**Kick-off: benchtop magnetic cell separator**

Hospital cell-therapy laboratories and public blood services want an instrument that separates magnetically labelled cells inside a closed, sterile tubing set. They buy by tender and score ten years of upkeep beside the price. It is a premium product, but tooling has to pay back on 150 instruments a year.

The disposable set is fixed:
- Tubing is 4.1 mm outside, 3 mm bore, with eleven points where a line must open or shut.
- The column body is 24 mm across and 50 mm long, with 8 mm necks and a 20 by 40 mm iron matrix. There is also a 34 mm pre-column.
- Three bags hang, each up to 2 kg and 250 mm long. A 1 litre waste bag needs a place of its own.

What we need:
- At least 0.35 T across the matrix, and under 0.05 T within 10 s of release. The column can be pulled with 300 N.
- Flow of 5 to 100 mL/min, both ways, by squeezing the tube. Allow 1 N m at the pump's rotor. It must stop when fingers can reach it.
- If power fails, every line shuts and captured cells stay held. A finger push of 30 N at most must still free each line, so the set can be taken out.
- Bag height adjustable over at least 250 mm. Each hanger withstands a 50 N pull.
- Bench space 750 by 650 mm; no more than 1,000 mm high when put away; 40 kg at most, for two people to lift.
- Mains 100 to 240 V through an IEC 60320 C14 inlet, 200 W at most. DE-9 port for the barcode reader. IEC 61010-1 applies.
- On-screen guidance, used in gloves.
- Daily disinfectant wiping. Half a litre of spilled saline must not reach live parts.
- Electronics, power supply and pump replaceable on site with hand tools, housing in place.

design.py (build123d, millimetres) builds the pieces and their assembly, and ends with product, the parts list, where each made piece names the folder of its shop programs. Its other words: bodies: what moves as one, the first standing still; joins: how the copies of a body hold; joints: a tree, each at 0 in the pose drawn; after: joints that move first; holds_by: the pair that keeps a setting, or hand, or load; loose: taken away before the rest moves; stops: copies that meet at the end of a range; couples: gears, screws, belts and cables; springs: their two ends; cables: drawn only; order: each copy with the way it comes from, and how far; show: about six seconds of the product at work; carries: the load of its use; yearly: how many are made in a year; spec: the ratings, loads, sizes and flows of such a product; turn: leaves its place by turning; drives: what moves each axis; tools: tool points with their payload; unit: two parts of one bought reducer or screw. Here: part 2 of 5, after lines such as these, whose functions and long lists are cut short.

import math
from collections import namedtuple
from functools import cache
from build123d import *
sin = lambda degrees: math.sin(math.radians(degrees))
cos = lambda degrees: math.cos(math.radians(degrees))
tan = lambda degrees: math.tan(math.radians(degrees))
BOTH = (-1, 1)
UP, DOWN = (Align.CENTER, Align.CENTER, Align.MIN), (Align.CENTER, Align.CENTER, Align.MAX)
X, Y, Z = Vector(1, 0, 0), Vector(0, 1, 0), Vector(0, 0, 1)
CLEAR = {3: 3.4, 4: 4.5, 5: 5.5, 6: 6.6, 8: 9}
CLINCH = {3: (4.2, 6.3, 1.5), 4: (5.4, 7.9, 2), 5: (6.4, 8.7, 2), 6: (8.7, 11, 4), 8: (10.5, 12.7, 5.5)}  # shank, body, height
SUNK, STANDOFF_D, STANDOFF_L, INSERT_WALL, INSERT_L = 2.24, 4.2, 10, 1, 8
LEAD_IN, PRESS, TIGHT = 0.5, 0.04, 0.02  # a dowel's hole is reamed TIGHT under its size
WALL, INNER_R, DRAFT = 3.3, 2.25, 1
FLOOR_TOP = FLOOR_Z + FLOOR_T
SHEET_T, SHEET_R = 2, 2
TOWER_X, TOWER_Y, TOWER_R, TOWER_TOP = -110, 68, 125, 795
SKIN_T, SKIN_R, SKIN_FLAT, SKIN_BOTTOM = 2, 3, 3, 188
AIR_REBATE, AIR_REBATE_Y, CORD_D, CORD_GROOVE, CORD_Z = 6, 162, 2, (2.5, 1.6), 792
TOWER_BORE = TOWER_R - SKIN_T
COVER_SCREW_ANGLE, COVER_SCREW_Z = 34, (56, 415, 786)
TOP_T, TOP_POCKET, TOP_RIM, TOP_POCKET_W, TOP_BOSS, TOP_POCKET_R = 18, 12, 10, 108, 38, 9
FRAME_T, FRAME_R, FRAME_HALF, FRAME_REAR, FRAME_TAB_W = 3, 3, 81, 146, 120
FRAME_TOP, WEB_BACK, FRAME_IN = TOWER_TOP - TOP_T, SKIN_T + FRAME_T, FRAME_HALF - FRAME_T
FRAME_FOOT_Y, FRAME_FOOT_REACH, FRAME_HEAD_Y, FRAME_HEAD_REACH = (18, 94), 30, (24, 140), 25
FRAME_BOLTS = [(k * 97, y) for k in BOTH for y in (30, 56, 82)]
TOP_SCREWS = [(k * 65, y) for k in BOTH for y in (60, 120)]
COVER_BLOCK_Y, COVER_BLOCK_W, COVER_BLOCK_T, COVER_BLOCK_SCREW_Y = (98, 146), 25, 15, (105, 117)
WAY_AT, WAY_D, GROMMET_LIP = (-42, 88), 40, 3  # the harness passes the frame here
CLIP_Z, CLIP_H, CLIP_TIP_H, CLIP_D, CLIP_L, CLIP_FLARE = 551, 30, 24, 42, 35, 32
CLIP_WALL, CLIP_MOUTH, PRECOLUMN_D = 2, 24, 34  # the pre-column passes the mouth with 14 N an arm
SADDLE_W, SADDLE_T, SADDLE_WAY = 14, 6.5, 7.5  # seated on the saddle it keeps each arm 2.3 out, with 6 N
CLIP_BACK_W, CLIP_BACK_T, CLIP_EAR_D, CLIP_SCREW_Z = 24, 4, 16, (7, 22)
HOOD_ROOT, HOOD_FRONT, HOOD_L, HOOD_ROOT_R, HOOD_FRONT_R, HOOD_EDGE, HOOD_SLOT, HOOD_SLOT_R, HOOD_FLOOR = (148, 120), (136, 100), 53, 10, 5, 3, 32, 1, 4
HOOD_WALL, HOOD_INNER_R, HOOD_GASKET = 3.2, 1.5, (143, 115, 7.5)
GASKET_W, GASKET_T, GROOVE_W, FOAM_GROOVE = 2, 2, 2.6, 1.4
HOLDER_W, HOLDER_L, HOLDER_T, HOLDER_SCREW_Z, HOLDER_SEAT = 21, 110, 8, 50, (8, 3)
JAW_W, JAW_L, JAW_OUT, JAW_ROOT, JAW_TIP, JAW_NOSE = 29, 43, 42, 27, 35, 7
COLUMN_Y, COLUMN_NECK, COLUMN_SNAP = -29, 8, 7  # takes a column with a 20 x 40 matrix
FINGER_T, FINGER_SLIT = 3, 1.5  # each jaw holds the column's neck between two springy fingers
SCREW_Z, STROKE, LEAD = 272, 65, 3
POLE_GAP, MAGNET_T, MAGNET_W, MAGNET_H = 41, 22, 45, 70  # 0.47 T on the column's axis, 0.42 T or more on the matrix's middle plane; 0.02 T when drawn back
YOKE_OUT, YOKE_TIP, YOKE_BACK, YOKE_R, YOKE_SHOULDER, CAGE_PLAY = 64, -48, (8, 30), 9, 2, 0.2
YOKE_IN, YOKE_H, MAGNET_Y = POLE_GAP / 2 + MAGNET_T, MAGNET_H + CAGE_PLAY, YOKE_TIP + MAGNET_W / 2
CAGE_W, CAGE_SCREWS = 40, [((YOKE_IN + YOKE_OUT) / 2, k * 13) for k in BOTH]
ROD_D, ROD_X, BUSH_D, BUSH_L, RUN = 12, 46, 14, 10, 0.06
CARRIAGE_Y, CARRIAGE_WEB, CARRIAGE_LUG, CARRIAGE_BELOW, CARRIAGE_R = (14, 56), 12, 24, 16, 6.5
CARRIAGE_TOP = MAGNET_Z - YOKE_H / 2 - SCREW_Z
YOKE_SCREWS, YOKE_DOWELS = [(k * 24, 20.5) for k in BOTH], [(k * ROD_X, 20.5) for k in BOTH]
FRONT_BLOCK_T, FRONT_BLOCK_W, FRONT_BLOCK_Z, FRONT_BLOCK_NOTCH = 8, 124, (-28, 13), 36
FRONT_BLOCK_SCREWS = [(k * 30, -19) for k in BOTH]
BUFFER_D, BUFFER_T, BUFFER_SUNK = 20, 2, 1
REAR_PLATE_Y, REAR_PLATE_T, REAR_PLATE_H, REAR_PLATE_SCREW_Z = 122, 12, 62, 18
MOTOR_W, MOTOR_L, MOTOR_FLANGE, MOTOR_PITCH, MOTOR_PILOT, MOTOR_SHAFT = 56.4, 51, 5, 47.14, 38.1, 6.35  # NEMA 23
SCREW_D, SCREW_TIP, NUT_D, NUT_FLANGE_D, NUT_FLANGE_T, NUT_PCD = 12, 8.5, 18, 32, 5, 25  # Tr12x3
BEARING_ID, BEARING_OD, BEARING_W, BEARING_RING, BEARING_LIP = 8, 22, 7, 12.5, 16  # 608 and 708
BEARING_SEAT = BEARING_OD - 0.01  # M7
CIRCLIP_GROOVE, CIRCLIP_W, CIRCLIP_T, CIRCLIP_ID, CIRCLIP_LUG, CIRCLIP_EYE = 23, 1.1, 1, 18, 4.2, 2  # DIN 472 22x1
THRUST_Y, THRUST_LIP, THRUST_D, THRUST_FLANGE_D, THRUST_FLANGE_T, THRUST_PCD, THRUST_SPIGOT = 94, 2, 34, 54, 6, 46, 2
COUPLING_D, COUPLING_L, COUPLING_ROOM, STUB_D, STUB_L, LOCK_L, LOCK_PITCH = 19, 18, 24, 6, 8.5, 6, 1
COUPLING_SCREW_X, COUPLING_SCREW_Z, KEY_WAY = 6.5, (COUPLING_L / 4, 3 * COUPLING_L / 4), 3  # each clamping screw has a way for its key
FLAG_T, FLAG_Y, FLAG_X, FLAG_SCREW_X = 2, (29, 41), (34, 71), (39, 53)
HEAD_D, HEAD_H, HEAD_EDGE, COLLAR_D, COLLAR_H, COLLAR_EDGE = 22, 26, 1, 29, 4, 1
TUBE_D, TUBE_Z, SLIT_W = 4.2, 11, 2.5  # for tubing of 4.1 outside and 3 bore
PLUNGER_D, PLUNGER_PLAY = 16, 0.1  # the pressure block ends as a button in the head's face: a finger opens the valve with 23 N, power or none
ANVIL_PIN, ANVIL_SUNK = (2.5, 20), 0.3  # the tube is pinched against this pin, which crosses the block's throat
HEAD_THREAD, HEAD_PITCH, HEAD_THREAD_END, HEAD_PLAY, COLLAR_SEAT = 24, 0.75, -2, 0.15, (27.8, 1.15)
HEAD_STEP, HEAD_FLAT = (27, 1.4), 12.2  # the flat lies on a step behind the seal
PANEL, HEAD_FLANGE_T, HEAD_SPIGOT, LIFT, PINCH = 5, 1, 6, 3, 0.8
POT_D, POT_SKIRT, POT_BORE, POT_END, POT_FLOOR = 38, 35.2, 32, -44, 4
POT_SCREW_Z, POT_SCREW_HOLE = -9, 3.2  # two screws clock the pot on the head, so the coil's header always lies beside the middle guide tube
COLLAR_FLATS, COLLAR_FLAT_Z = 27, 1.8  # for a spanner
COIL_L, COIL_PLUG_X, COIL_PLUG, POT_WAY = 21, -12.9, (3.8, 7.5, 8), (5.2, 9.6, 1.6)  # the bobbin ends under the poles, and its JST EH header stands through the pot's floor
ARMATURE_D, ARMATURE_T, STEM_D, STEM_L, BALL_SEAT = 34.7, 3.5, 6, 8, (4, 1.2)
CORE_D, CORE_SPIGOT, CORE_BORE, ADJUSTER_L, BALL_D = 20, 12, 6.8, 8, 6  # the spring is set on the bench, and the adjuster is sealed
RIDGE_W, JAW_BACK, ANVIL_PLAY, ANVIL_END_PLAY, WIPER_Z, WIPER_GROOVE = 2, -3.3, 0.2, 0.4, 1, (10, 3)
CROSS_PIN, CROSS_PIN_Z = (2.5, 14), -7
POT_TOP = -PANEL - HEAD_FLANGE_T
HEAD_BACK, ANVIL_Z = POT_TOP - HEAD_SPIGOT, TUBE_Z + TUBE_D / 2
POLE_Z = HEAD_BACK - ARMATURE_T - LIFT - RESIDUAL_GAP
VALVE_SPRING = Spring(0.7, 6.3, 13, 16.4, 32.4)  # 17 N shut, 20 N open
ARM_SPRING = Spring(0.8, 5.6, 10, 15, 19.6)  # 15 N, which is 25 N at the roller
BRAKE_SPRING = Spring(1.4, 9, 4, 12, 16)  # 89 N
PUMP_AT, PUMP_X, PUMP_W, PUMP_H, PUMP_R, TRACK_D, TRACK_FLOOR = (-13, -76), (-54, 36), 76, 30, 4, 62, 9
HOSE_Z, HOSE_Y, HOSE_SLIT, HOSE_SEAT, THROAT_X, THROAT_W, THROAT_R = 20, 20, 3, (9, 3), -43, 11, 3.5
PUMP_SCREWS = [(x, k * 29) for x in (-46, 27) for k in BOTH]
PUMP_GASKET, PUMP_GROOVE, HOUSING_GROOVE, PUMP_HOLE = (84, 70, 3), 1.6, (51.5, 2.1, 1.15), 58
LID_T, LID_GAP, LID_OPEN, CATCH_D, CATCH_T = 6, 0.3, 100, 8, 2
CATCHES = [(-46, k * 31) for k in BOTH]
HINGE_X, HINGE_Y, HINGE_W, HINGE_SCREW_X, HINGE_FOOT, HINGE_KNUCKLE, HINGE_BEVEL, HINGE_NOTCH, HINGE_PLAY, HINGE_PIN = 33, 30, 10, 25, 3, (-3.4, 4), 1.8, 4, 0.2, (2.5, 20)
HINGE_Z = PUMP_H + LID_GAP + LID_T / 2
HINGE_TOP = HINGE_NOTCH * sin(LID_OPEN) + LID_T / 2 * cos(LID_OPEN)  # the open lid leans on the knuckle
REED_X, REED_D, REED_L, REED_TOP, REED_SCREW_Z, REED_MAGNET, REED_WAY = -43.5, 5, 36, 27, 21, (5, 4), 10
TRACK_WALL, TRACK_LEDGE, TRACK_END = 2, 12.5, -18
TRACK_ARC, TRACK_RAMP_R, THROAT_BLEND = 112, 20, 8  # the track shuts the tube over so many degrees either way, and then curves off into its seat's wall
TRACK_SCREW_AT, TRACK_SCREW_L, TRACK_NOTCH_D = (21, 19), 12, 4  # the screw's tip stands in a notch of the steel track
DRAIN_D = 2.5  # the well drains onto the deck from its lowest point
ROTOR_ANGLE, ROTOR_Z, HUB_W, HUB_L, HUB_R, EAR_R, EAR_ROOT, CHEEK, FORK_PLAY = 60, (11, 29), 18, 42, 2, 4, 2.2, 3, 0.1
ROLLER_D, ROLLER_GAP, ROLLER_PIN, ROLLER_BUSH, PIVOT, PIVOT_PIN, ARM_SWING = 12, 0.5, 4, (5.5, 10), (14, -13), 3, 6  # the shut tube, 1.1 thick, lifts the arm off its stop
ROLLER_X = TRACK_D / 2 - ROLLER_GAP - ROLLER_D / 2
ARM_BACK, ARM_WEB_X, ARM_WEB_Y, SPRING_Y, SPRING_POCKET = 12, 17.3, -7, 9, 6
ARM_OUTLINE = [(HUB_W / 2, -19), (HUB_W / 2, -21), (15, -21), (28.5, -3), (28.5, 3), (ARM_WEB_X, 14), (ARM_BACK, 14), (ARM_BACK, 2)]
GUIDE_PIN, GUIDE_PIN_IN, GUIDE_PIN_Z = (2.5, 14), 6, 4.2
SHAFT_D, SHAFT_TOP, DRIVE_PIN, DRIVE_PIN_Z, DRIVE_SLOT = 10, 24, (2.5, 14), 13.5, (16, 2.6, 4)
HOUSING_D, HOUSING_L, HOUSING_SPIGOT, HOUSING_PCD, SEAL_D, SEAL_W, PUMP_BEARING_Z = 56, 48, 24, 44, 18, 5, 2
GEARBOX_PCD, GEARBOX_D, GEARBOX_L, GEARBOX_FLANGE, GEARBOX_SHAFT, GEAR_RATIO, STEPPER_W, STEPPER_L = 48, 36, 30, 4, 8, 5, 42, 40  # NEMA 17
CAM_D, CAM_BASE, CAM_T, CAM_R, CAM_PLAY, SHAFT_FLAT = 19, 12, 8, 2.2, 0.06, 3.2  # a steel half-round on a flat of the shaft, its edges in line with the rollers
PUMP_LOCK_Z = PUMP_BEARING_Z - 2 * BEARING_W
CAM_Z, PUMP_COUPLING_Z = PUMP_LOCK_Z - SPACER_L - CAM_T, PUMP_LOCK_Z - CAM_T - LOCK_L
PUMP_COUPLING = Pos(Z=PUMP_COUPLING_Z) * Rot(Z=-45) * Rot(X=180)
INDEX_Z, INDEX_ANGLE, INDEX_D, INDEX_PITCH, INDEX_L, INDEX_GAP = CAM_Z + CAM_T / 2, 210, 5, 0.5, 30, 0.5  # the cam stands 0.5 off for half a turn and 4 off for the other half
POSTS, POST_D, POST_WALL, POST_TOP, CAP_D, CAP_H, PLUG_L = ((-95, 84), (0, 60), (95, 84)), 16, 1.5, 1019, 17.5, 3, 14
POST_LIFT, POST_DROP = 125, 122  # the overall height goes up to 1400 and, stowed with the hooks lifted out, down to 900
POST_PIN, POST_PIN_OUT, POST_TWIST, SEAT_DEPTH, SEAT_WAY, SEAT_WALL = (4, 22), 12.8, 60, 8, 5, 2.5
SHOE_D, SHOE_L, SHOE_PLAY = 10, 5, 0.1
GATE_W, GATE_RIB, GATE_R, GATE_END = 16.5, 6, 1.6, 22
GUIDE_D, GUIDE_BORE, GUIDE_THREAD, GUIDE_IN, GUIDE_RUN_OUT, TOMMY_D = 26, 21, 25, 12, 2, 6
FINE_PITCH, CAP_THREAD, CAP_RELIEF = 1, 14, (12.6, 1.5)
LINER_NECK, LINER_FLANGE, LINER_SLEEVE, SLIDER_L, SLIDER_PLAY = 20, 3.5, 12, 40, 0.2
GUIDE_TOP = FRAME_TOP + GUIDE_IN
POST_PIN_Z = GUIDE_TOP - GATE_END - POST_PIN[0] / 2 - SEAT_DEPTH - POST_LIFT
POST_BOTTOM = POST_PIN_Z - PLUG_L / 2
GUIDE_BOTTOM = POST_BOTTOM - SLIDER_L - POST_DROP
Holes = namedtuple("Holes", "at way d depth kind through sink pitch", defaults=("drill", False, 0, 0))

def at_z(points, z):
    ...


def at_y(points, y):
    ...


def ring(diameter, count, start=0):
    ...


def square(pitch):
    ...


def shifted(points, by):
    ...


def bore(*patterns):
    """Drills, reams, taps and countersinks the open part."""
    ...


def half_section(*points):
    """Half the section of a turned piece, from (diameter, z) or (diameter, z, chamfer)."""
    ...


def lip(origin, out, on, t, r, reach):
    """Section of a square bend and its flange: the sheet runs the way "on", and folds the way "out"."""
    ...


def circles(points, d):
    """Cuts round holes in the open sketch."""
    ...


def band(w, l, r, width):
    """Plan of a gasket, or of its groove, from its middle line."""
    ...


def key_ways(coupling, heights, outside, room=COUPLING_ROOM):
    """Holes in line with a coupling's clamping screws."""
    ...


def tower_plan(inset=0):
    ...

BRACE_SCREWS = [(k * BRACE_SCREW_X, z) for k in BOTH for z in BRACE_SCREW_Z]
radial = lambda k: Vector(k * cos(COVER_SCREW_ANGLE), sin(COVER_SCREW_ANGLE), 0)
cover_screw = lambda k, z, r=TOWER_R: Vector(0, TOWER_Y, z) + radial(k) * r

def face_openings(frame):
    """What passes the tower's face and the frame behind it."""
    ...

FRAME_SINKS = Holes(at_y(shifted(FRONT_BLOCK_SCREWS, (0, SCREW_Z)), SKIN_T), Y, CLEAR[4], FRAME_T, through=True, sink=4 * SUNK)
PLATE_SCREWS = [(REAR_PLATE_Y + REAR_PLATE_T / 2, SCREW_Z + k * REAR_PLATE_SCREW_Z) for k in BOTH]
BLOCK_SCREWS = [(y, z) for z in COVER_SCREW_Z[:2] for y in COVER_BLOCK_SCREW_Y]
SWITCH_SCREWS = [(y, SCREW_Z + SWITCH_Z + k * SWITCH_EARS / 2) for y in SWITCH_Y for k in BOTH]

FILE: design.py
@cache
def make_tower_frame():
    bend = FRAME_T + FRAME_R
    low, high = FLOOR_TOP + bend, FRAME_TOP - bend
    with BuildPart() as frame:
        with Locations((0, SKIN_T, low)):
            Box(2 * (FRAME_HALF - bend), FRAME_T, high - low, align=(Align.CENTER, Align.MIN, Align.MIN))
            Box(FRAME_TAB_W, FRAME_T, FRAME_TOP - low - 1, align=(Align.CENTER, Align.MIN, Align.MIN))
        for k in BOTH:
            extrude(lip((k * (FRAME_HALF - bend), SKIN_T, low), Y, X * k, FRAME_T, FRAME_R, FRAME_REAR - SKIN_T), amount=high - low, dir=Z)
            extrude(lip((k * FRAME_IN, FRAME_FOOT_Y[0], low), X * k, -Z, FRAME_T, FRAME_R, FRAME_FOOT_REACH), amount=FRAME_FOOT_Y[1] - FRAME_FOOT_Y[0], dir=Y)
            extrude(lip((k * FRAME_HALF, FRAME_HEAD_Y[0], high), X * -k, Z, FRAME_T, FRAME_R, FRAME_HEAD_REACH), amount=FRAME_HEAD_Y[1] - FRAME_HEAD_Y[0], dir=Y)
        extrude(face_openings(True), amount=WEB_BACK, dir=Y, mode=Mode.SUBTRACT)
        with BuildSketch(Plane.YZ):
            with Locations(*BLOCK_SCREWS):
                Circle(CLEAR[4] / 2)
            with Locations(*PLATE_SCREWS):
                Circle(CLEAR[5] / 2)
        extrude(amount=FRAME_HALF, both=True, mode=Mode.SUBTRACT)
        with BuildSketch(Plane.YZ.offset(FRAME_IN)), Locations(*SWITCH_SCREWS):
            Circle(CLINCH[3][0] / 2)
        extrude(amount=FRAME_T, mode=Mode.SUBTRACT)
        bore(FRAME_SINKS, Holes(at_y([WAY_AT], SKIN_T), Y, WAY_D, FRAME_T), Holes(at_y(BRACE_SCREWS, SKIN_T), Y, CLINCH[5][0], FRAME_T))
        bore(Holes(at_z(FRAME_BOLTS, FLOOR_TOP), Z, CLEAR[6], FRAME_T), Holes(at_z(TOP_SCREWS, FRAME_TOP), -Z, CLEAR[5], FRAME_T))
    return frame.part


COVER_BLOCK_HOLES = [Holes([(FRAME_HALF, y, 0) for y in COVER_BLOCK_SCREW_Y], X, 4, 9, "tap"), Holes([cover_screw(1, 0, TOWER_BORE)], -radial(1), 5, 10, "tap")]


@cache
def make_cover_block():
    with BuildPart() as block:
        with BuildSketch():
            with Locations((0, TOWER_Y)):
                Circle(TOWER_BORE)
            with Locations((FRAME_HALF, COVER_BLOCK_Y[0])):
                Rectangle(COVER_BLOCK_W, COVER_BLOCK_Y[1] - COVER_BLOCK_Y[0], align=Align.MIN, mode=Mode.INTERSECT)
        extrude(amount=COVER_BLOCK_T / 2, both=True)
        bore(*COVER_BLOCK_HOLES)
    return block.part


TOP_HOLES = [Holes(at_z(TOP_SCREWS, 0), Z, 5, 11, "tap"), *[Holes([cover_screw(k, COVER_SCREW_Z[2] - FRAME_TOP, TOWER_BORE)], -radial(k), 5, 10, "tap") for k in BOTH]]
TOP_BORES = [Holes(at_z(POSTS, 0), Z, GUIDE_THREAD, GUIDE_IN + LINER_FLANGE - 2 * FINE_PITCH, "tap", pitch=FINE_PITCH), Holes(at_z(POSTS, 0), Z, LINER_NECK, TOP_T, "mill", True)]


def top_rim(width):
    """A band round the top plate's edge."""
    with BuildSketch() as rim:
        Rectangle(4 * TOWER_R, 4 * TOWER_R)
        add(offset(tower_plan(SKIN_T), -width, mode=Mode.PRIVATE), mode=Mode.SUBTRACT)
    return rim.sketch


def air_rebate():
    with BuildSketch() as rebate:
        with Locations((0, AIR_REBATE_Y)):
            Rectangle(2 * TOWER_R, TOWER_R, align=(Align.CENTER, Align.MIN))
        with Locations((0, TOWER_Y)):
            Circle(TOWER_BORE - AIR_REBATE, mode=Mode.SUBTRACT)
        fillet([v for v in rebate.vertices() if abs(v.X) < TOWER_BORE and v.Y < AIR_REBATE_Y + 1], TOP_POCKET_R)
    return rebate.sketch


@cache
def make_top_plate():
    with BuildPart() as plate:
        extrude(tower_plan(SKIN_T), amount=TOP_T, dir=Z)
        with BuildSketch() as pocket:
            add(tower_plan(SKIN_T + TOP_RIM))
            Rectangle(TOP_POCKET_W, 4 * TOWER_R, mode=Mode.INTERSECT)
            fillet(pocket.vertices(), TOP_POCKET_R)
            circles([POSTS[1]], TOP_BOSS)
        extrude(amount=TOP_POCKET, dir=Z, mode=Mode.SUBTRACT)
        extrude(air_rebate(), amount=TOP_POCKET, dir=Z, mode=Mode.SUBTRACT)
        extrude(Pos(Z=CORD_Z - FRAME_TOP) * top_rim(CORD_GROOVE[1]), amount=CORD_GROOVE[0] / 2, dir=Z, both=True, mode=Mode.SUBTRACT)
        bore(*TOP_BORES, *TOP_HOLES)
    return plate.part


@cache
def make_top_cord():
    path = top_rim(CORD_GROOVE[1] / 2).face().inner_wires()[0]
    with BuildPart() as cord:
        with BuildSketch(Plane(path @ 0, z_dir=path % 0)):
            Circle(CORD_D / 2)
        sweep(path=path)
    return cord.part


def hood_body(inset):
    """The magnet cover's outer body, or the room inside it; it stands on z = 0."""
    floor = -HOOD_L if inset else HOOD_FLOOR
    with BuildPart() as body:
        for size, radius, z in ((HOOD_ROOT, HOOD_ROOT_R, 0), (HOOD_FRONT, HOOD_FRONT_R, HOOD_L)):
            with BuildSketch(Plane.XY.offset(z)):
                RectangleRounded(size[0] - 2 * inset, size[1] - 2 * inset, radius - inset)
        loft()
        if not inset:
            fillet(body.edges().group_by(Axis.Z)[-1], HOOD_EDGE)
        with BuildSketch(Plane.XZ) as slot:
            Polygon(*[(k * (HOOD_SLOT / 2 + inset + (z - HOOD_L) * tan(DRAFT)), z) for k, z in ((-1, floor), (1, floor), (1, 2 * HOOD_L), (-1, 2 * HOOD_L))], align=None)
            fillet(slot.vertices().group_by(Axis.Y)[0], HOOD_SLOT_R)
        extrude(amount=HOOD_ROOT[1], both=True, mode=Mode.SUBTRACT)
        if inset:
            split(bisect_by=Plane.XY.offset(HOOD_L - inset), keep=Keep.BOTTOM)
            fillet([edge for edge in body.edges() if abs(edge.center().X) < HOOD_SLOT and abs(edge.center().Y) > HOOD_SLOT], HOOD_INNER_R)
            fillet(body.edges().group_by(Axis.Z)[-1], HOOD_SLOT_R)
    return body.part


@cache
def make_magnet_cover():
    with BuildPart() as cover:
        add(hood_body(0))
        add(hood_body(HOOD_WALL), mode=Mode.SUBTRACT)
        extrude(band(*HOOD_GASKET, GROOVE_W), amount=FOAM_GROOVE, dir=Z, mode=Mode.SUBTRACT)
        bore(Holes([(0, k * HOLDER_SCREW_Z, 0) for k in BOTH], Z, CLEAR[4], HOOD_FLOOR))
    return cover.part


@cache
def make_cover_gasket():
    with BuildPart() as gasket:
        extrude(band(*HOOD_GASKET, GASKET_W), amount=GASKET_T, dir=Z)
    return gasket.part


@cache
def make_column_holder():
    axis = -COLUMN_Y - HOOD_FLOOR
    with BuildPart() as holder:
        with BuildSketch(Plane.YZ):
            Polygon((JAW_ROOT, HOLDER_T), (JAW_ROOT + 3, 0), (JAW_OUT, 0), (JAW_OUT, JAW_L), (JAW_TIP, JAW_L), (JAW_ROOT, axis), align=None)
            mirror(about=Plane.YZ)
        extrude(amount=JAW_W / 2, both=True)
        with BuildSketch(Plane.XZ) as plan:
            Rectangle(JAW_W, JAW_L, align=(Align.CENTER, Align.MIN))
            chamfer(plan.vertices(), JAW_NOSE / 2)
            circles([(0, axis)], COLUMN_NECK)
            Polygon((-COLUMN_SNAP / 2, axis), (COLUMN_SNAP / 2, axis), (COLUMN_SNAP / 2, axis + JAW_NOSE), (JAW_NOSE - 1, JAW_L), (1 - JAW_NOSE, JAW_L), (-COLUMN_SNAP / 2, axis + JAW_NOSE), align=None, mode=Mode.SUBTRACT)
            for x, top in (((COLUMN_NECK - FINGER_SLIT) / 2, axis), ((COLUMN_NECK + FINGER_SLIT) / 2 + FINGER_T, JAW_L)):
                with Locations(*[(k * x, HOLDER_T) for k in BOTH]):
                    Rectangle(FINGER_SLIT, top - HOLDER_T, align=(Align.CENTER, Align.MIN), mode=Mode.SUBTRACT)
        extrude(amount=HOLDER_L / 2, both=True, mode=Mode.INTERSECT)
        with BuildSketch():
            RectangleRounded(HOLDER_W, HOLDER_L, HOOD_EDGE)
        extrude(amount=HOLDER_T)
        seats = [(0, k * HOLDER_SCREW_Z, HOLDER_T) for k in BOTH]
        bore(Holes(seats, -Z, *HOLDER_SEAT), Holes(seats, -Z, CLEAR[4], HOLDER_T))
    return holder.part


@cache
def make_precolumn_holder():
    middle, inside = CLIP_L - CLIP_D / 2 + CLIP_BACK_T, CLIP_D - 2 * CLIP_WALL
    with BuildPart() as clip:
        with BuildSketch(Plane.XZ):
            with Locations((0, middle)):
                Circle(CLIP_D / 2)
            with Locations((0, CLIP_L)):
                Rectangle(CLIP_FLARE, 2 * CLIP_WALL, align=(Align.CENTER, Align.MAX))
            circles([(0, middle)], inside)
            Polygon((-CLIP_MOUTH / 2, middle), (CLIP_MOUTH / 2, middle), (CLIP_MOUTH / 2, CLIP_L - CLIP_WALL), (CLIP_MOUTH / 2 + CLIP_WALL, CLIP_L + 1), (-CLIP_MOUTH / 2 - CLIP_WALL, CLIP_L + 1), (-CLIP_MOUTH / 2, CLIP_L - CLIP_WALL), align=None, mode=Mode.SUBTRACT)
        extrude(amount=CLIP_H / 2, both=True)
        with BuildSketch(Plane.YZ):
            Polygon((-CLIP_H / 2, 0), (CLIP_H / 2, 0), (CLIP_TIP_H / 2, CLIP_L), (-CLIP_TIP_H / 2, CLIP_L), align=None)
        extrude(amount=CLIP_D, both=True, mode=Mode.INTERSECT)
        with BuildSketch():
            Rectangle(CLIP_BACK_W, CLIP_H)
            Polygon((-CLIP_BACK_W / 2, CLIP_H / 2), (CLIP_BACK_W / 2, CLIP_H / 2), (CLIP_EAR_D * cos(30) / 2, CLIP_SCREW_Z[1] + CLIP_EAR_D * sin(30) / 2), (-CLIP_EAR_D * cos(30) / 2, CLIP_SCREW_Z[1] + CLIP_EAR_D * sin(30) / 2), align=None)
            with Locations((0, CLIP_SCREW_Z[1])):
                Circle(CLIP_EAR_D / 2)
        extrude(amount=CLIP_BACK_T)
        with BuildSketch(Plane.XZ):
            Rectangle(SADDLE_W, 2 * SADDLE_T, align=(Align.CENTER, Align.MIN))
            circles([(0, SADDLE_T + PRECOLUMN_D / 2)], PRECOLUMN_D)
        extrude(amount=CLIP_TIP_H / 2, both=True)
        bore(Holes([(0, CLIP_SCREW_Z[0], CLIP_BACK_T)], Z, SADDLE_WAY, SADDLE_T))
        bore(Holes([(0, z, CLIP_BACK_T) for z in CLIP_SCREW_Z], -Z, CLEAR[3], CLIP_BACK_T, sink=3 * SUNK))
    return clip.part


# ---------------------------------------------------------------- magnet and slide

YOKE_HOLES = [
    *[Holes([(k * x, MAGNET_Y + y, j * YOKE_H / 2) for k in BOTH for x, y in CAGE_SCREWS], Z * -j, 3, 7.5, "tap") for j in BOTH],
    Holes(at_z(YOKE_SCREWS, -YOKE_H / 2), Z, 5, 13, "tap"),
    Holes(at_z(YOKE_DOWELS, -YOKE_H / 2), Z, 5.05, 9, "ream")]


@cache
def make_yoke():
    """The blocks are slid in unmagnetised, between the cage plates and up to the shoulders, and bonded; then the whole is magnetised."""
    with BuildPart() as yoke:
        with BuildSketch() as plan:
            with Locations((0, YOKE_TIP)):
                Rectangle(2 * YOKE_OUT, YOKE_BACK[1] - YOKE_TIP, align=(Align.CENTER, Align.MIN))
            fillet(plan.vertices().group_by(Axis.Y)[-1], YOKE_R)
            with Locations((0, YOKE_BACK[0])):
                RectangleRounded(2 * (YOKE_IN - YOKE_SHOULDER), 2 * YOKE_IN, YOKE_R, align=(Align.CENTER, Align.MAX), mode=Mode.SUBTRACT)
            with Locations((0, MAGNET_Y)):
                Rectangle(2 * YOKE_IN, MAGNET_W, mode=Mode.SUBTRACT)
        extrude(amount=YOKE_H / 2, both=True)
        bore(*YOKE_HOLES)
    return yoke.part


@cache
def make_cage_plate():
    with BuildPart() as plate:
        with BuildSketch():
            with Locations((POLE_GAP / 2, 0)):
                RectangleRounded(YOKE_OUT - POLE_GAP / 2, CAGE_W, SHEET_R, align=(Align.MIN, Align.CENTER))
            circles(CAGE_SCREWS, CLEAR[3])
        extrude(amount=SHEET_T / 2, both=True)
    return plate.part


RODS = [(k * ROD_X, 0) for k in BOTH]
NUT_SCREWS = ring(NUT_PCD, 3, 90)
FLAG_SCREWS = [(x, sum(FLAG_Y) / 2) for x in FLAG_SCREW_X]
CARRIAGE_HOLES = [
    Holes(at_z(YOKE_SCREWS, CARRIAGE_TOP), -Z, CLEAR[5], CARRIAGE_TOP + CARRIAGE_BELOW, through=True),
    Holes(at_z(YOKE_DOWELS, CARRIAGE_TOP), -Z, 5 - TIGHT, 8, "ream"),
    Holes(at_z(FLAG_SCREWS, -CARRIAGE_BELOW), Z, 3, 7, "tap"),
    Holes(at_y(RODS, CARRIAGE_Y[0]), Y, BUSH_D, CARRIAGE_Y[1] - CARRIAGE_Y[0], "ream", True, BUSH_D + 2 * LEAD_IN),
    Holes([(0, CARRIAGE_Y[0], 0)], Y, NUT_D, CARRIAGE_WEB, "ream", True, NUT_D + 2 * LEAD_IN),
    Holes(at_y(NUT_SCREWS, CARRIAGE_Y[0]), Y, 3, 8.5, "tap")]


@cache
def make_carriage():
    length = CARRIAGE_Y[1] - CARRIAGE_Y[0]
    with BuildPart() as carriage:
        with BuildSketch(Plane.XY.offset(-CARRIAGE_BELOW)):
            with Locations((0, CARRIAGE_Y[0])):
                Rectangle(2 * ROD_X + CARRIAGE_LUG, length, align=(Align.CENTER, Align.MIN))
            with Locations((0, CARRIAGE_Y[0] + CARRIAGE_WEB)):
                RectangleRounded(2 * ROD_X - CARRIAGE_LUG, length, CARRIAGE_R + 2, align=(Align.CENTER, Align.MIN), mode=Mode.SUBTRACT)
        extrude(amount=CARRIAGE_BELOW + CARRIAGE_TOP)
        bore(*CARRIAGE_HOLES)
    return carriage.part


@cache
def make_flag():
    with BuildPart() as flag:
        with BuildSketch():
            with Locations((FLAG_X[0], FLAG_Y[0])):
                RectangleRounded(FLAG_X[1] - FLAG_X[0], FLAG_Y[1] - FLAG_Y[0], 1, align=Align.MIN)
            circles(FLAG_SCREWS, CLEAR[3])
        extrude(amount=-FLAG_T)
    return flag.part


FRONT_FACE = WEB_BACK + FRONT_BLOCK_T
FRONT_BLOCK_HOLES = [
    Holes(at_y(RODS, FRONT_FACE), -Y, ROD_D + 0.05, FRONT_BLOCK_T, "ream", True),
    Holes(at_y(RODS, FRONT_FACE), -Y, BUFFER_D, BUFFER_SUNK, "mill"),
    Holes(at_y(FRONT_BLOCK_SCREWS, FRONT_FACE), -Y, 4, FRONT_BLOCK_T, "tap", True)]


@cache
def make_front_block():
    with BuildPart() as block:
        with BuildSketch(Plane.XZ.offset(-FRONT_FACE)):
            with Locations((0, FRONT_BLOCK_Z[0])):
                RectangleRounded(FRONT_BLOCK_W, FRONT_BLOCK_Z[1] - FRONT_BLOCK_Z[0], HOOD_EDGE, align=(Align.CENTER, Align.MIN))
            with Locations((0, FRONT_BLOCK_NOTCH / 2)):
                SlotCenterToCenter(FRONT_BLOCK_NOTCH, FRONT_BLOCK_NOTCH, rotation=90, mode=Mode.SUBTRACT)
        extrude(amount=FRONT_BLOCK_T)
        bore(*FRONT_BLOCK_HOLES)
    return block.part


THRUST_END = THRUST_Y + 2 * BEARING_W
SCREW_COUPLING = Pos(Z=THRUST_END + LOCK_L)
REAR_PLATE_HOLES = [
    Holes(at_y(RODS, REAR_PLATE_Y), Y, ROD_D - PRESS, REAR_PLATE_T, "ream", True),
    Holes(at_y(RODS, REAR_PLATE_Y), Y, BUFFER_D, BUFFER_SUNK, "mill"),
    Holes([(0, REAR_PLATE_Y, 0)], Y, MOTOR_PILOT, REAR_PLATE_T, "mill", True, MOTOR_PILOT + 2 * LEAD_IN),
    Holes(at_y(square(MOTOR_PITCH), REAR_PLATE_Y), Y, 4, REAR_PLATE_T, "tap", True),
    Holes(at_y(ring(THRUST_PCD, 3, 30), REAR_PLATE_Y), Y, 3, REAR_PLATE_T, "tap", True),
    *[Holes([(k * FRAME_IN, y, z - SCREW_Z) for y, z in PLATE_SCREWS], X * -k, 5, 11, "tap") for k in BOTH],
    key_ways(Rot(X=-90) * SCREW_COUPLING, COUPLING_SCREW_Z[1:], REAR_PLATE_H, MOTOR_PILOT)]


@cache
def make_motor_plate():
    with BuildPart() as plate:
        with Locations((0, REAR_PLATE_Y, 0)):
            Box(2 * FRAME_IN, REAR_PLATE_T, REAR_PLATE_H, align=(Align.CENTER, Align.MIN, Align.CENTER))
        bore(*REAR_PLATE_HOLES)
    return plate.part


THRUST_HOLES = Holes(at_z(ring(THRUST_PCD, 3, -30), REAR_PLATE_Y - THRUST_FLANGE_T), Z, CLEAR[3], THRUST_FLANGE_T, through=True)
THRUST_KEY_WAY = key_ways(SCREW_COUPLING, COUPLING_SCREW_Z[:1], THRUST_FLANGE_D)


@cache
def make_thrust_housing():
    front, flange, end = THRUST_Y - THRUST_LIP, REAR_PLATE_Y - THRUST_FLANGE_T, REAR_PLATE_Y + THRUST_SPIGOT
    with BuildPart() as housing:
        revolve(half_section(
            (BEARING_LIP, front), (THRUST_D, front, LEAD_IN), (THRUST_D, flange), (THRUST_FLANGE_D, flange, LEAD_IN), (THRUST_FLANGE_D, REAR_PLATE_Y, LEAD_IN),
            (MOTOR_PILOT - RUN, REAR_PLATE_Y), (MOTOR_PILOT - RUN, end, LEAD_IN), (COUPLING_ROOM, end, LEAD_IN), (COUPLING_ROOM, THRUST_END + LOCK_L), (BEARING_SEAT, THRUST_END + LOCK_L - 1),
            (BEARING_SEAT, THRUST_END + CIRCLIP_W), (CIRCLIP_GROOVE, THRUST_END + CIRCLIP_W), (CIRCLIP_GROOVE, THRUST_END), (BEARING_SEAT, THRUST_END), (BEARING_SEAT, THRUST_Y), (BEARING_LIP, THRUST_Y)), Axis.Z)
        bore(THRUST_HOLES, THRUST_KEY_WAY)
    return housing.part


# ---------------------------------------------------------------- pinch valve

HEAD_HOLE = Holes([(0, -HEAD_D / 2, TUBE_Z)], Y, TUBE_D, HEAD_D, through=True)
ANVIL_HOLE = Holes([(-HEAD_D / 2, 0, ANVIL_Z + ANVIL_PIN[0] / 2)], X, ANVIL_PIN[0] - TIGHT, ANVIL_PIN[1] + ANVIL_SUNK, "ream")
SPIGOT_THREADS = [Holes([(0, k * (POT_SKIRT - RUN) / 2, POT_SCREW_Z)], Y * -k, 3, 5.5, "tap") for k in BOTH]
SKIRT_HOLES = [Holes([(0, k * POT_D / 2, POT_SCREW_Z)], Y * -k, POT_SCREW_HOLE, (POT_D - POT_SKIRT) / 2 + LEAD_IN, through=True) for k in BOTH]


@cache
def make_valve_head():
    (step, height), spigot = HEAD_STEP, POT_SKIRT - RUN
    with BuildPart() as head:
        revolve(half_section(
            (PLUNGER_D, HEAD_H, LEAD_IN), (PLUNGER_D, HEAD_BACK, LEAD_IN), (spigot, HEAD_BACK, LEAD_IN), (spigot, POT_TOP), (POT_D, POT_TOP), (POT_D, -PANEL, 0.3),
            (step, -PANEL), (step, height - PANEL, 0.3), (HEAD_THREAD, height - PANEL), (HEAD_THREAD, COLLAR_H, LEAD_IN), (HEAD_D, COLLAR_H), (HEAD_D, HEAD_H, HEAD_EDGE)), Axis.Z)
        bore(HEAD_HOLE, ANVIL_HOLE, *SPIGOT_THREADS)
        with Locations((0, 0, TUBE_Z)):
            Box(HEAD_D, HEAD_D, SLIT_W, align=(Align.MIN, Align.CENTER, Align.CENTER), mode=Mode.SUBTRACT)
        with Locations((-HEAD_FLAT, 0, -PANEL)):
            Box(HEAD_D, HEAD_D, HEAD_H, align=(Align.MAX, Align.CENTER, Align.MIN), mode=Mode.SUBTRACT)
    return head.part


@cache
def make_valve_collar():
    with BuildPart() as collar:
        revolve(half_section((COLLAR_SEAT[0], 0), (COLLAR_D, 0), (COLLAR_D, COLLAR_H, COLLAR_EDGE), (HEAD_THREAD, COLLAR_H), (HEAD_THREAD, COLLAR_SEAT[1]), COLLAR_SEAT), Axis.Z)
        with Locations(*[(0, k * COLLAR_FLATS, COLLAR_FLAT_Z) for k in BOTH]):
            Box(COLLAR_FLATS, COLLAR_FLATS, COLLAR_H, align=UP, mode=Mode.SUBTRACT)
    return collar.part


PLUNGER_HOLE = Holes([(-PLUNGER_D / 2, 0, CROSS_PIN_Z)], X, CROSS_PIN[0] + 0.05, PLUNGER_D, through=True)
PLUNGER_SOCKET = Holes([(0, 0, HEAD_BACK)], Z, STEM_D + 0.05, STEM_L + LEAD_IN, "flat")
STEM_HOLE = Holes([(-STEM_D / 2, 0, CROSS_PIN_Z)], X, CROSS_PIN[0] - TIGHT, STEM_D, "ream", True)


ANVIL_WAY = (ANVIL_Z - ANVIL_END_PLAY, ANVIL_Z + ANVIL_PIN[0] + LIFT + ANVIL_END_PLAY)


def block_throat():
    """The gap between the block's ridge and its button, open toward the head's slit."""
    ridge, half = ANVIL_Z - PINCH, PLUNGER_D / 2
    with BuildSketch(Plane.YZ.offset(JAW_BACK)) as throat:
        Polygon((-half, ridge - half + RIDGE_W / 2), (-RIDGE_W / 2, ridge), (RIDGE_W / 2, ridge), (half, ridge - half + RIDGE_W / 2), (half, ANVIL_WAY[1]), (-half, ANVIL_WAY[1]), align=None)
    return throat.sketch

@cache
def make_pressure_block():
    d, (groove, width) = PLUNGER_D - PLUNGER_PLAY, WIPER_GROOVE
    with BuildPart() as block:
        revolve(half_section(
            (0, HEAD_BACK), (d, HEAD_BACK, LEAD_IN), (d, WIPER_Z - width / 2), (groove, WIPER_Z - width / 2),
            (groove, WIPER_Z + width / 2), (d, WIPER_Z + width / 2), (d, HEAD_H, 0.3), (0, HEAD_H)), Axis.Z)
        extrude(block_throat(), amount=d, dir=X, mode=Mode.SUBTRACT)
        with BuildSketch(Plane.YZ), Locations((0, sum(ANVIL_WAY) / 2)):
            SlotOverall(ANVIL_WAY[1] - ANVIL_WAY[0], ANVIL_PIN[0] + ANVIL_PLAY, rotation=90)
        extrude(amount=-d, mode=Mode.SUBTRACT)
        bore(PLUNGER_SOCKET, PLUNGER_HOLE)
    return block.part


@cache
def make_armature():
    back, tip = HEAD_BACK - ARMATURE_T, HEAD_BACK + STEM_L
    with BuildPart() as disc:
        revolve(half_section((0, back), (ARMATURE_D, back, 0.3), (ARMATURE_D, HEAD_BACK, 0.3), (STEM_D, HEAD_BACK), (STEM_D, tip, LEAD_IN), (0, tip)), Axis.Z)
        bore(Holes([(0, 0, back)], Z, *BALL_SEAT, "flat"), STEM_HOLE)
    return disc.part


def pot_way():
    with BuildSketch() as opening, Locations((COIL_PLUG_X, 0)):
        RectangleRounded(*POT_WAY)
    return opening.sketch


@cache
def make_valve_pot():
    with BuildPart() as pot:
        revolve(half_section(
            (CORE_SPIGOT, POT_END), (POT_D, POT_END, LEAD_IN), (POT_D, POT_TOP), (POT_SKIRT, POT_TOP, 0.3),
            (POT_SKIRT, POLE_Z), (POT_BORE, POLE_Z, 0.3), (POT_BORE, POT_END + POT_FLOOR), (CORE_SPIGOT, POT_END + POT_FLOOR, LEAD_IN)), Axis.Z)
        extrude(Pos(Z=POT_END) * pot_way(), amount=POT_FLOOR, dir=Z, mode=Mode.SUBTRACT)
        bore(*SKIRT_HOLES)
    return pot.part


CORE_THREAD = Holes([(0, 0, POT_END)], Z, 8, ADJUSTER_L + 4, "tap")


@cache
def make_valve_core():
    with BuildPart() as core:
        revolve(half_section(
            (CORE_BORE, POT_END), (CORE_SPIGOT + PRESS, POT_END, LEAD_IN), (CORE_SPIGOT + PRESS, POT_END + POT_FLOOR), (CORE_D, POT_END + POT_FLOOR), (CORE_D, POLE_Z, LEAD_IN), (CORE_BORE, POLE_Z)), Axis.Z)
        bore(CORE_THREAD)
    return core.part


def coil_spring(spring):
    with BuildPart() as coil:
        Cylinder(spring.outer / 2, spring.fitted, align=UP)
        Cylinder(spring.outer / 2 - spring.wire, spring.fitted, align=UP, mode=Mode.SUBTRACT)
    return coil.part


@cache
def make_valve_spring():
    return coil_spring(VALVE_SPRING)


# ---------------------------------------------------------------- pump

HINGE_SCREWS = [(HINGE_SCREW_X, k * HINGE_Y) for k in BOTH]
PUMP_HOLES = [
    Holes([(0, 0, TRACK_FLOOR)], -Z, HOUSING_SPIGOT, TRACK_FLOOR, "mill", True),
    Holes(at_z(ring(HOUSING_PCD, 3), TRACK_FLOOR), -Z, CLEAR[3], TRACK_FLOOR, through=True, sink=3 * SUNK),
    Holes(at_z(CATCHES, PUMP_H), -Z, 4, 13, "tap", sink=4 * SUNK),
    Holes(at_z(HINGE_SCREWS, PUMP_H - HINGE_FOOT), -Z, 3, 8, "tap"),
    Holes(at_z(PUMP_SCREWS, 0), Z, 4, 10.5, "tap"),
    Holes([(REED_X, 0, 0)], Z, REED_D + 0.1, REED_TOP),
    Holes([(PUMP_X[0], k * HOSE_Y, HOSE_Z) for k in BOTH], X, *HOSE_SEAT, "mill"),
    Holes([(PUMP_X[0], k * HOSE_Y, HOSE_Z) for k in BOTH], X, TUBE_D, THROAT_X - PUMP_X[0], through=True),
    Holes([(PUMP_X[0], 0, REED_SCREW_Z)], X, 4, REED_X - PUMP_X[0], "tap"),
    Holes([(0, -PUMP_W / 2, TRACK_FLOOR + DRAIN_D / 2)], Y, DRAIN_D, (PUMP_W - TRACK_D) / 2 + 0.1, through=True),
    Holes(at_y([TRACK_SCREW_AT], -PUMP_W / 2), Y, 3, PUMP_W / 2 - TRACK_SCREW_AT[0], "tap", True)]
TRACK_SEAT = Holes([(0, 0, PUMP_H)], -Z, TRACK_D + 2 * TRACK_WALL, PUMP_H - TRACK_LEDGE, "mill")
TRACK_SCREW_TIP = -math.sqrt(TRACK_SEAT.d**2 / 4 - TRACK_SCREW_AT[0] ** 2)
TRACK_NOTCH = Holes(at_y([TRACK_SCREW_AT], TRACK_SCREW_TIP - TRACK_WALL), Y, TRACK_NOTCH_D, TRACK_WALL, "mill")


def pump_plan():
    with BuildSketch() as plan:
        with Locations((PUMP_X[0], 0)):
            RectangleRounded(PUMP_X[1] - PUMP_X[0], PUMP_W, PUMP_R, align=(Align.MIN, Align.CENTER))
    return plan.sketch


pump_band = lambda width: Pos(X=sum(PUMP_X) / 2) * band(*PUMP_GASKET, width)


@cache
def make_pump_gasket():
    with BuildPart() as gasket:
        extrude(pump_band(GASKET_W), amount=GASKET_T, dir=Z)
    return gasket.part


def throats():
    with BuildSketch() as pair, Locations(*[(THROAT_X, k * HOSE_Y) for k in BOTH]):
        RectangleRounded(-THROAT_X, THROAT_W, THROAT_R, align=(Align.MIN, Align.CENTER))
    return pair.sketch


def track_seat():
    """The track's seat, blended into the throats' outer walls."""
    with BuildSketch() as seat:
        Circle(TRACK_SEAT.d / 2)
        add(throats())
        fillet([v for v in seat.vertices() if abs(v.Y) > HOSE_Y and v.X > THROAT_X + THROAT_W], THROAT_BLEND)
    return seat.sketch


@cache
def make_pump_body():
    groove, width, depth = HOUSING_GROOVE
    with BuildPart() as body:
        extrude(pump_plan(), amount=PUMP_H)
        with BuildSketch(Plane.XY.offset(PUMP_H)):
            Circle(TRACK_D / 2)
            add(throats())
        extrude(amount=TRACK_FLOOR - PUMP_H, mode=Mode.SUBTRACT)
        extrude(Pos(Z=TRACK_LEDGE) * track_seat(), amount=TRACK_SEAT.depth, dir=Z, mode=Mode.SUBTRACT)
        with Locations(*[(PUMP_X[0], k * HOSE_Y, HOSE_Z) for k in BOTH]):
            Box(THROAT_X - PUMP_X[0], HOSE_SLIT, PUMP_H, align=(Align.MIN, Align.CENTER, Align.MIN), mode=Mode.SUBTRACT)
        with BuildSketch(Plane.XY.offset(PUMP_H)), Locations(*shifted(HINGE_SCREWS, (HINGE_W, 0))):
            SlotCenterToCenter(2 * HINGE_W, HINGE_W + HINGE_PLAY)
        extrude(amount=-HINGE_FOOT, mode=Mode.SUBTRACT)
        with BuildSketch():
            Circle((groove + width) / 2)
            Circle((groove - width) / 2, mode=Mode.SUBTRACT)
        extrude(amount=depth, mode=Mode.SUBTRACT)
        extrude(pump_band(GROOVE_W), amount=PUMP_GROOVE, dir=Z, mode=Mode.SUBTRACT)
        bore(*PUMP_HOLES)
    return body.part


def track_ramps():
    """What the lead-in and the lead-out take from the track's ends."""
    with BuildSketch() as ramps, Locations(Rot(Z=TRACK_ARC) * Pos(X=TRACK_D / 2)):
        Rectangle(TRACK_RAMP_R, TRACK_RAMP_R / 2, align=(Align.CENTER, Align.MIN))
        with Locations((TRACK_RAMP_R, 0)):
            Circle(TRACK_RAMP_R, mode=Mode.SUBTRACT)
    return ramps.sketch + mirror(ramps.sketch, Plane.XZ)


@cache
def make_pump_track():
    outside = TRACK_SEAT.d - RUN
    with BuildPart() as track:
        revolve(half_section((TRACK_D, TRACK_LEDGE), (outside, TRACK_LEDGE, LEAD_IN), (outside, PUMP_H), (TRACK_D, PUMP_H, LEAD_IN)), Axis.Z)
        split(bisect_by=Plane.YZ.offset(TRACK_END), keep=Keep.TOP)
        extrude(track_ramps(), amount=PUMP_H, dir=Z, mode=Mode.SUBTRACT)
        bore(TRACK_NOTCH)
    return track.part


LID_HOLES = [
    Holes(at_z(CATCHES, 0), Z, CATCH_D + 0.15, CATCH_T - LID_GAP, "mill"),
    Holes([(REED_X, 0, 0)], Z, REED_MAGNET[0] + 0.15, REED_MAGNET[1], "mill"),
    *[Holes([(HINGE_X, k * PUMP_W / 2, LID_T / 2)], Y * -k, HINGE_PIN[0] + 0.1, HINGE_PIN[1] + 0.5) for k in BOTH]]


@cache
def make_pump_lid():
    with BuildPart() as lid:
        with BuildSketch() as plan:
            with Locations((PUMP_X[0], 0)):
                Rectangle(HINGE_X + LID_T / 2 - PUMP_X[0], PUMP_W, align=(Align.MIN, Align.CENTER))
            fillet(plan.vertices().group_by(Axis.X)[0], PUMP_R)
            with Locations(*[(HINGE_X - HINGE_NOTCH, k * HINGE_Y) for k in BOTH]):
                Rectangle(2 * HINGE_W, HINGE_W + 2 * HINGE_PLAY, align=(Align.MIN, Align.CENTER), mode=Mode.SUBTRACT)
        extrude(amount=LID_T)
        with BuildSketch(Plane.XZ), Locations((HINGE_X, LID_T / 2)):
            Rectangle(LID_T, LID_T, align=(Align.MIN, Align.CENTER))
            Circle(LID_T / 2, mode=Mode.SUBTRACT)
        extrude(amount=PUMP_W, both=True, mode=Mode.SUBTRACT)
        bore(*LID_HOLES)
    return lid.part


HINGE_FOOT_Z = PUMP_H - HINGE_Z
HINGE_HOLES = [
    Holes([(HINGE_SCREW_X - HINGE_X, 0, HINGE_FOOT_Z)], -Z, CLEAR[3], HINGE_FOOT, through=True, sink=3 * SUNK),
    Holes([(0, -HINGE_W / 2, 0)], Y, HINGE_PIN[0] - TIGHT, HINGE_W, "ream", True)]


@cache
def make_hinge():
    with BuildPart() as hinge:
        with BuildSketch(Plane.XY.offset(HINGE_FOOT_Z)):
            with Locations((HINGE_SCREW_X - HINGE_X, 0)):
                Circle(HINGE_W / 2)
                Rectangle(HINGE_X - HINGE_SCREW_X + HINGE_KNUCKLE[1], HINGE_W, align=(Align.MIN, Align.CENTER))
        extrude(amount=-HINGE_FOOT)
        with BuildSketch(Plane.XZ) as knuckle:
            with Locations((HINGE_KNUCKLE[0], HINGE_FOOT_Z)):
                Rectangle(HINGE_KNUCKLE[1] - HINGE_KNUCKLE[0], HINGE_TOP - HINGE_FOOT_Z, align=Align.MIN)
            chamfer(knuckle.vertices().group_by(Axis.Y)[-1].sort_by(Axis.X)[0], HINGE_BEVEL)
        extrude(amount=HINGE_W / 2, both=True)
        bore(*HINGE_HOLES)
    return hinge.part


FORK_Z = (ROTOR_Z[0] + CHEEK, ROTOR_Z[1] - CHEEK)
ROTOR_H = ROTOR_Z[1] - ROTOR_Z[0]
HUB_HOLES = [
    Holes([(0, 0, ROTOR_Z[0])], Z, BEARING_ID, SHAFT_TOP + 0.5 - ROTOR_Z[0], "mill", sink=BEARING_ID + LEAD_IN),
    Holes([(0, 0, ROTOR_Z[1])], -Z, CLEAR[3], ROTOR_Z[1] - SHAFT_TOP, through=True, sink=3 * SUNK),
    Holes([(k * PIVOT[0], k * PIVOT[1], FORK_Z[0] + FORK_PLAY) for k in BOTH], Z, PIVOT_PIN - TIGHT, FORK_Z[1] - FORK_Z[0] - 2 * FORK_PLAY, "ream", True),
    *[Holes([(k * HUB_W / 2, k * SPRING_Y, HOSE_Z)], X * -k, SPRING_POCKET, ARM_SPRING.fitted - ARM_BACK + HUB_W / 2) for k in BOTH],
    *[Holes([(0, k * HUB_L / 2, HOSE_Z + j * GUIDE_PIN_Z) for j in BOTH], Y * -k, GUIDE_PIN[0] - TIGHT, GUIDE_PIN_IN, "ream") for k in BOTH]]


@cache
def make_rotor_hub():
    with BuildPart() as hub:
        with BuildSketch(Plane.XY.offset(ROTOR_Z[0])):
            Rectangle(HUB_W, HUB_L)
        extrude(amount=ROTOR_H)
        with BuildSketch(Plane.XY.offset(FORK_Z[0] + FORK_PLAY)):
            with Locations(*[(k * (PIVOT[0] - EAR_R), k * PIVOT[1]) for k in BOTH]):
                SlotCenterToCenter(2 * EAR_R, 2 * EAR_R)
        extrude(amount=FORK_Z[1] - FORK_Z[0] - 2 * FORK_PLAY)
        fillet([edge for edge in hub.edges().filter_by(Axis.Z) if abs(abs(edge.center().X) - HUB_W / 2) < FORK_PLAY and edge.length < ROTOR_H], EAR_ROOT)
        with BuildSketch(Plane.XY.offset(ROTOR_Z[0])):
            SlotOverall(*DRIVE_SLOT[:2])
        extrude(amount=DRIVE_SLOT[2], mode=Mode.SUBTRACT)
        bore(*HUB_HOLES)
    return hub.part


ARM_HOLES = [Holes([(*PIVOT, ROTOR_Z[1])], -Z, PIVOT_PIN + 0.05, ROTOR_H, "ream", True), Holes([(ROLLER_X, 0, ROTOR_Z[1])], -Z, ROLLER_PIN - TIGHT, ROTOR_H, "ream", True)]


@cache
def make_roller_arm():
    with BuildPart() as arm:
        with BuildSketch(Plane.XY.offset(ROTOR_Z[0])) as plan:
            Polygon(*ARM_OUTLINE, align=None)
            fillet([v for v in plan.vertices() if v.X > ARM_BACK], HUB_R)
        extrude(amount=ROTOR_H, dir=Z)
        with BuildSketch(Plane.XY.offset(FORK_Z[0])):
            Rectangle(TRACK_D, TRACK_D)
            with Locations((ARM_WEB_X, ARM_WEB_Y)):
                Rectangle(TRACK_D, TRACK_D, align=(Align.MAX, Align.MIN), mode=Mode.SUBTRACT)
        extrude(amount=FORK_Z[1] - FORK_Z[0], dir=Z, mode=Mode.SUBTRACT)
        bore(*ARM_HOLES)
    return arm.part


ROLLER_L = FORK_Z[1] - FORK_Z[0] - 2 * FORK_PLAY


@cache
def make_roller():
    with BuildPart() as roller:
        revolve(half_section((ROLLER_BUSH[0], -ROLLER_L / 2), (ROLLER_D, -ROLLER_L / 2, LEAD_IN), (ROLLER_D, ROLLER_L / 2, LEAD_IN), (ROLLER_BUSH[0], ROLLER_L / 2, 0.3)), Axis.Z)
    return roller.part


@cache
def make_arm_spring():
    return coil_spring(ARM_SPRING)


SHAFT_HOLES = [Holes([(0, 0, SHAFT_TOP)], -Z, 3, 6.5, "tap"), Holes([(-BEARING_ID / 2, 0, DRIVE_PIN_Z)], X, DRIVE_PIN[0] - TIGHT, BEARING_ID, "ream", True)]
SHAFT_FLAT_L = CAM_Z + CAM_T + LEAD_IN - PUMP_COUPLING_Z


@cache
def make_pump_shaft():
    end, journal = PUMP_COUPLING_Z - STUB_L, BEARING_ID - RUN / 2
    with BuildPart() as shaft:
        revolve(half_section(
            (0, end), (STUB_D, end, LEAD_IN), (STUB_D, PUMP_COUPLING_Z), (BEARING_ID, PUMP_COUPLING_Z, LEAD_IN), (BEARING_ID, PUMP_BEARING_Z), (SHAFT_D, PUMP_BEARING_Z),
            (SHAFT_D, ROTOR_Z[0], 0.3), (journal, ROTOR_Z[0]), (journal, SHAFT_TOP, LEAD_IN), (0, SHAFT_TOP)), Axis.Z)
        with Locations((SHAFT_FLAT, 0, PUMP_COUPLING_Z)):
            Box(BEARING_ID, BEARING_ID, SHAFT_FLAT_L, align=(Align.MIN, Align.CENTER, Align.MIN), mode=Mode.SUBTRACT)
        bore(*SHAFT_HOLES)
    return shaft.part


@cache
def make_index_cam():
    with BuildPart() as cam:
        with BuildSketch() as plan:
            Circle(CAM_D / 2)
            Rectangle(CAM_D, CAM_D, align=(Align.CENTER, Align.MIN), mode=Mode.INTERSECT)
            Circle(CAM_BASE / 2)
            fillet([v for v in plan.vertices() if abs(v.X) < CAM_D / 2 - 1], CAM_R)
        extrude(amount=CAM_T)
        with BuildSketch():
            Circle((BEARING_ID + CAM_PLAY) / 2)
            with Locations((SHAFT_FLAT + 2 * CAM_PLAY, 0)):
                Rectangle(BEARING_ID, BEARING_ID, align=(Align.MIN, Align.CENTER), mode=Mode.SUBTRACT)
        extrude(amount=CAM_T, mode=Mode.SUBTRACT)
    return cam.part


HOUSING_HOLES = [
    Holes(at_z(ring(HOUSING_PCD, 3), 0), -Z, 3, 8.5, "tap"),
    Holes(at_z(ring(GEARBOX_PCD, 4), -HOUSING_L), Z, 3, 7.5, "tap"),
    Holes([(HOUSING_D / 2 * cos(INDEX_ANGLE), HOUSING_D / 2 * sin(INDEX_ANGLE), INDEX_Z)], (-cos(INDEX_ANGLE), -sin(INDEX_ANGLE), 0), INDEX_D, (HOUSING_D - COUPLING_ROOM) / 2 + 1, "tap", True, pitch=INDEX_PITCH),
    key_ways(PUMP_COUPLING, COUPLING_SCREW_Z, HOUSING_D)]


@cache
def make_pump_housing():
    with BuildPart() as housing:
        revolve(half_section(
            (COUPLING_ROOM, -HOUSING_L, LEAD_IN), (HOUSING_D, -HOUSING_L, LEAD_IN), (HOUSING_D, 0, LEAD_IN), (HOUSING_SPIGOT - RUN, 0), (HOUSING_SPIGOT - RUN, TRACK_FLOOR, LEAD_IN),
            (SEAL_D, TRACK_FLOOR, LEAD_IN), (SEAL_D, TRACK_FLOOR - SEAL_W), (BEARING_LIP, TRACK_FLOOR - SEAL_W), (BEARING_LIP, PUMP_BEARING_Z), (BEARING_SEAT, PUMP_BEARING_Z), (BEARING_SEAT, PUMP_LOCK_Z),
            (CIRCLIP_GROOVE, PUMP_LOCK_Z), (CIRCLIP_GROOVE, PUMP_LOCK_Z - CIRCLIP_W), (BEARING_SEAT, PUMP_LOCK_Z - CIRCLIP_W), (BEARING_SEAT, INDEX_Z + INDEX_D / 2), (COUPLING_ROOM, INDEX_Z + INDEX_D / 2 - 1)), Axis.Z)
        bore(*HOUSING_HOLES)
    return housing.part


# ---------------------------------------------------------------- bag hanger

POST_BORE, POST_L = POST_D - 2 * POST_WALL, POST_TOP - POST_BOTTOM
POST_HOLE = Holes([(-POST_D / 2, 0, PLUG_L / 2)], X, POST_PIN[0] - TIGHT, POST_D, "ream", True)
POST_SEAT = Holes([(0, 0, POST_L)], -Z, CAP_THREAD, PLUG_L + 2 * FINE_PITCH, "tap", pitch=FINE_PITCH)


@cache
def make_post():
    with BuildPart() as post:
        Cylinder(POST_D / 2, POST_L, align=UP)
        Cylinder(POST_BORE / 2, POST_L, align=UP, mode=Mode.SUBTRACT)
        bore(POST_HOLE, POST_SEAT)
    return post.part


@cache
def make_post_cap():
    relief, width = CAP_RELIEF
    with BuildPart() as cap:
        revolve(half_section((0, -PLUG_L), (CAP_THREAD, -PLUG_L, LEAD_IN), (CAP_THREAD, -width), (relief, -width), (relief, 0), (CAP_D, 0), (CAP_D, CAP_H, 1), (0, CAP_H)), Axis.Z)
    return cap.part


SLIDER_HOLE, SHOE_BACK = POST_HOLE._replace(d=POST_PIN[0], kind="drill"), GUIDE_BORE / 2 - SHOE_L
SHOE_POCKET = Holes([(-GUIDE_BORE / 2, 0, -SLIDER_L / 2)], X, SHOE_D, SHOE_L + BRAKE_SPRING.fitted, "flat")


@cache
def make_post_collar():
    d, plug = GUIDE_BORE - SLIDER_PLAY, POST_BORE - SLIDER_PLAY
    with BuildPart() as collar:
        revolve(half_section((0, -SLIDER_L), (d, -SLIDER_L, 1), (d, 0, LEAD_IN), (plug, 0), (plug, PLUG_L, LEAD_IN), (0, PLUG_L)), Axis.Z)
        bore(SLIDER_HOLE, SHOE_POCKET)
    return collar.part


@cache
def make_brake_shoe():
    """Its face is domed to the guide tube's bore."""
    with BuildPart() as shoe:
        with BuildSketch(Plane.XZ):
            with Locations((0, -SHOE_BACK)):
                Circle(GUIDE_BORE / 2)
            Rectangle((SHOE_D - SHOE_PLAY) / 2, GUIDE_BORE, align=Align.MIN, mode=Mode.INTERSECT)
        revolve(axis=Axis.Z)
        chamfer(shoe.faces().filter_by(GeomType.PLANE).edges(), 0.3)
    return shoe.part


@cache
def make_brake_spring():
    return coil_spring(BRAKE_SPRING)


TOMMY_HOLE = Holes([(0, -GUIDE_D / 2, GUIDE_BOTTOM - GUIDE_TOP + 2 * TOMMY_D)], Y, TOMMY_D, GUIDE_D, through=True)


def bayonet_gate():
    """The pin's track, with two seats beside it. A seat's roof is square, so a pull does not turn the post; its sill slopes, so the pin cannot rest on it."""
    edge, rib, seat = GATE_W / 2, GATE_RIB / 2, POST_PIN_Z - GUIDE_TOP - POST_PIN[0] / 2
    upper, crest, roof = seat + POST_LIFT, SEAT_DEPTH - LEAD_IN, seat + SEAT_DEPTH + SEAT_WAY
    notch = lambda z: [(-edge, z), (-rib, z), (-rib, z + SEAT_WALL), (rib, z + crest)]
    with BuildSketch(Plane.YZ) as gate:
        Polygon((rib, seat - POST_DROP), (edge, seat - POST_DROP), (edge, -GATE_END), (-edge, -GATE_END), *notch(upper), (rib, roof), (-edge, roof), *notch(seat), align=None)
        fillet([v for v in gate.vertices() if abs(v.X) > rib + 1 or any(abs(v.Y - z) < 0.1 for z in (seat - POST_DROP, seat, upper))], GATE_R)
        fillet([v for v in gate.vertices() if abs(v.X - rib) < 0.1 and any(abs(v.Y - z) < 0.1 for z in (seat + crest, roof, upper + crest))], LEAD_IN)
    return gate.sketch


@cache
def make_guide_tube():
    end, shoulder = GUIDE_BOTTOM - GUIDE_TOP, -GUIDE_IN - 2 * GUIDE_RUN_OUT
    with BuildPart() as guide:
        revolve(half_section((GUIDE_BORE, end), (GUIDE_D, end), (GUIDE_D, shoulder), (GUIDE_THREAD, shoulder), (GUIDE_THREAD, 0, LEAD_IN), (GUIDE_BORE, 0, LEAD_IN)), Axis.Z)
        extrude(bayonet_gate(), amount=GUIDE_D, dir=X, mode=Mode.SUBTRACT)
        bore(TOMMY_HOLE)
    return guide.part
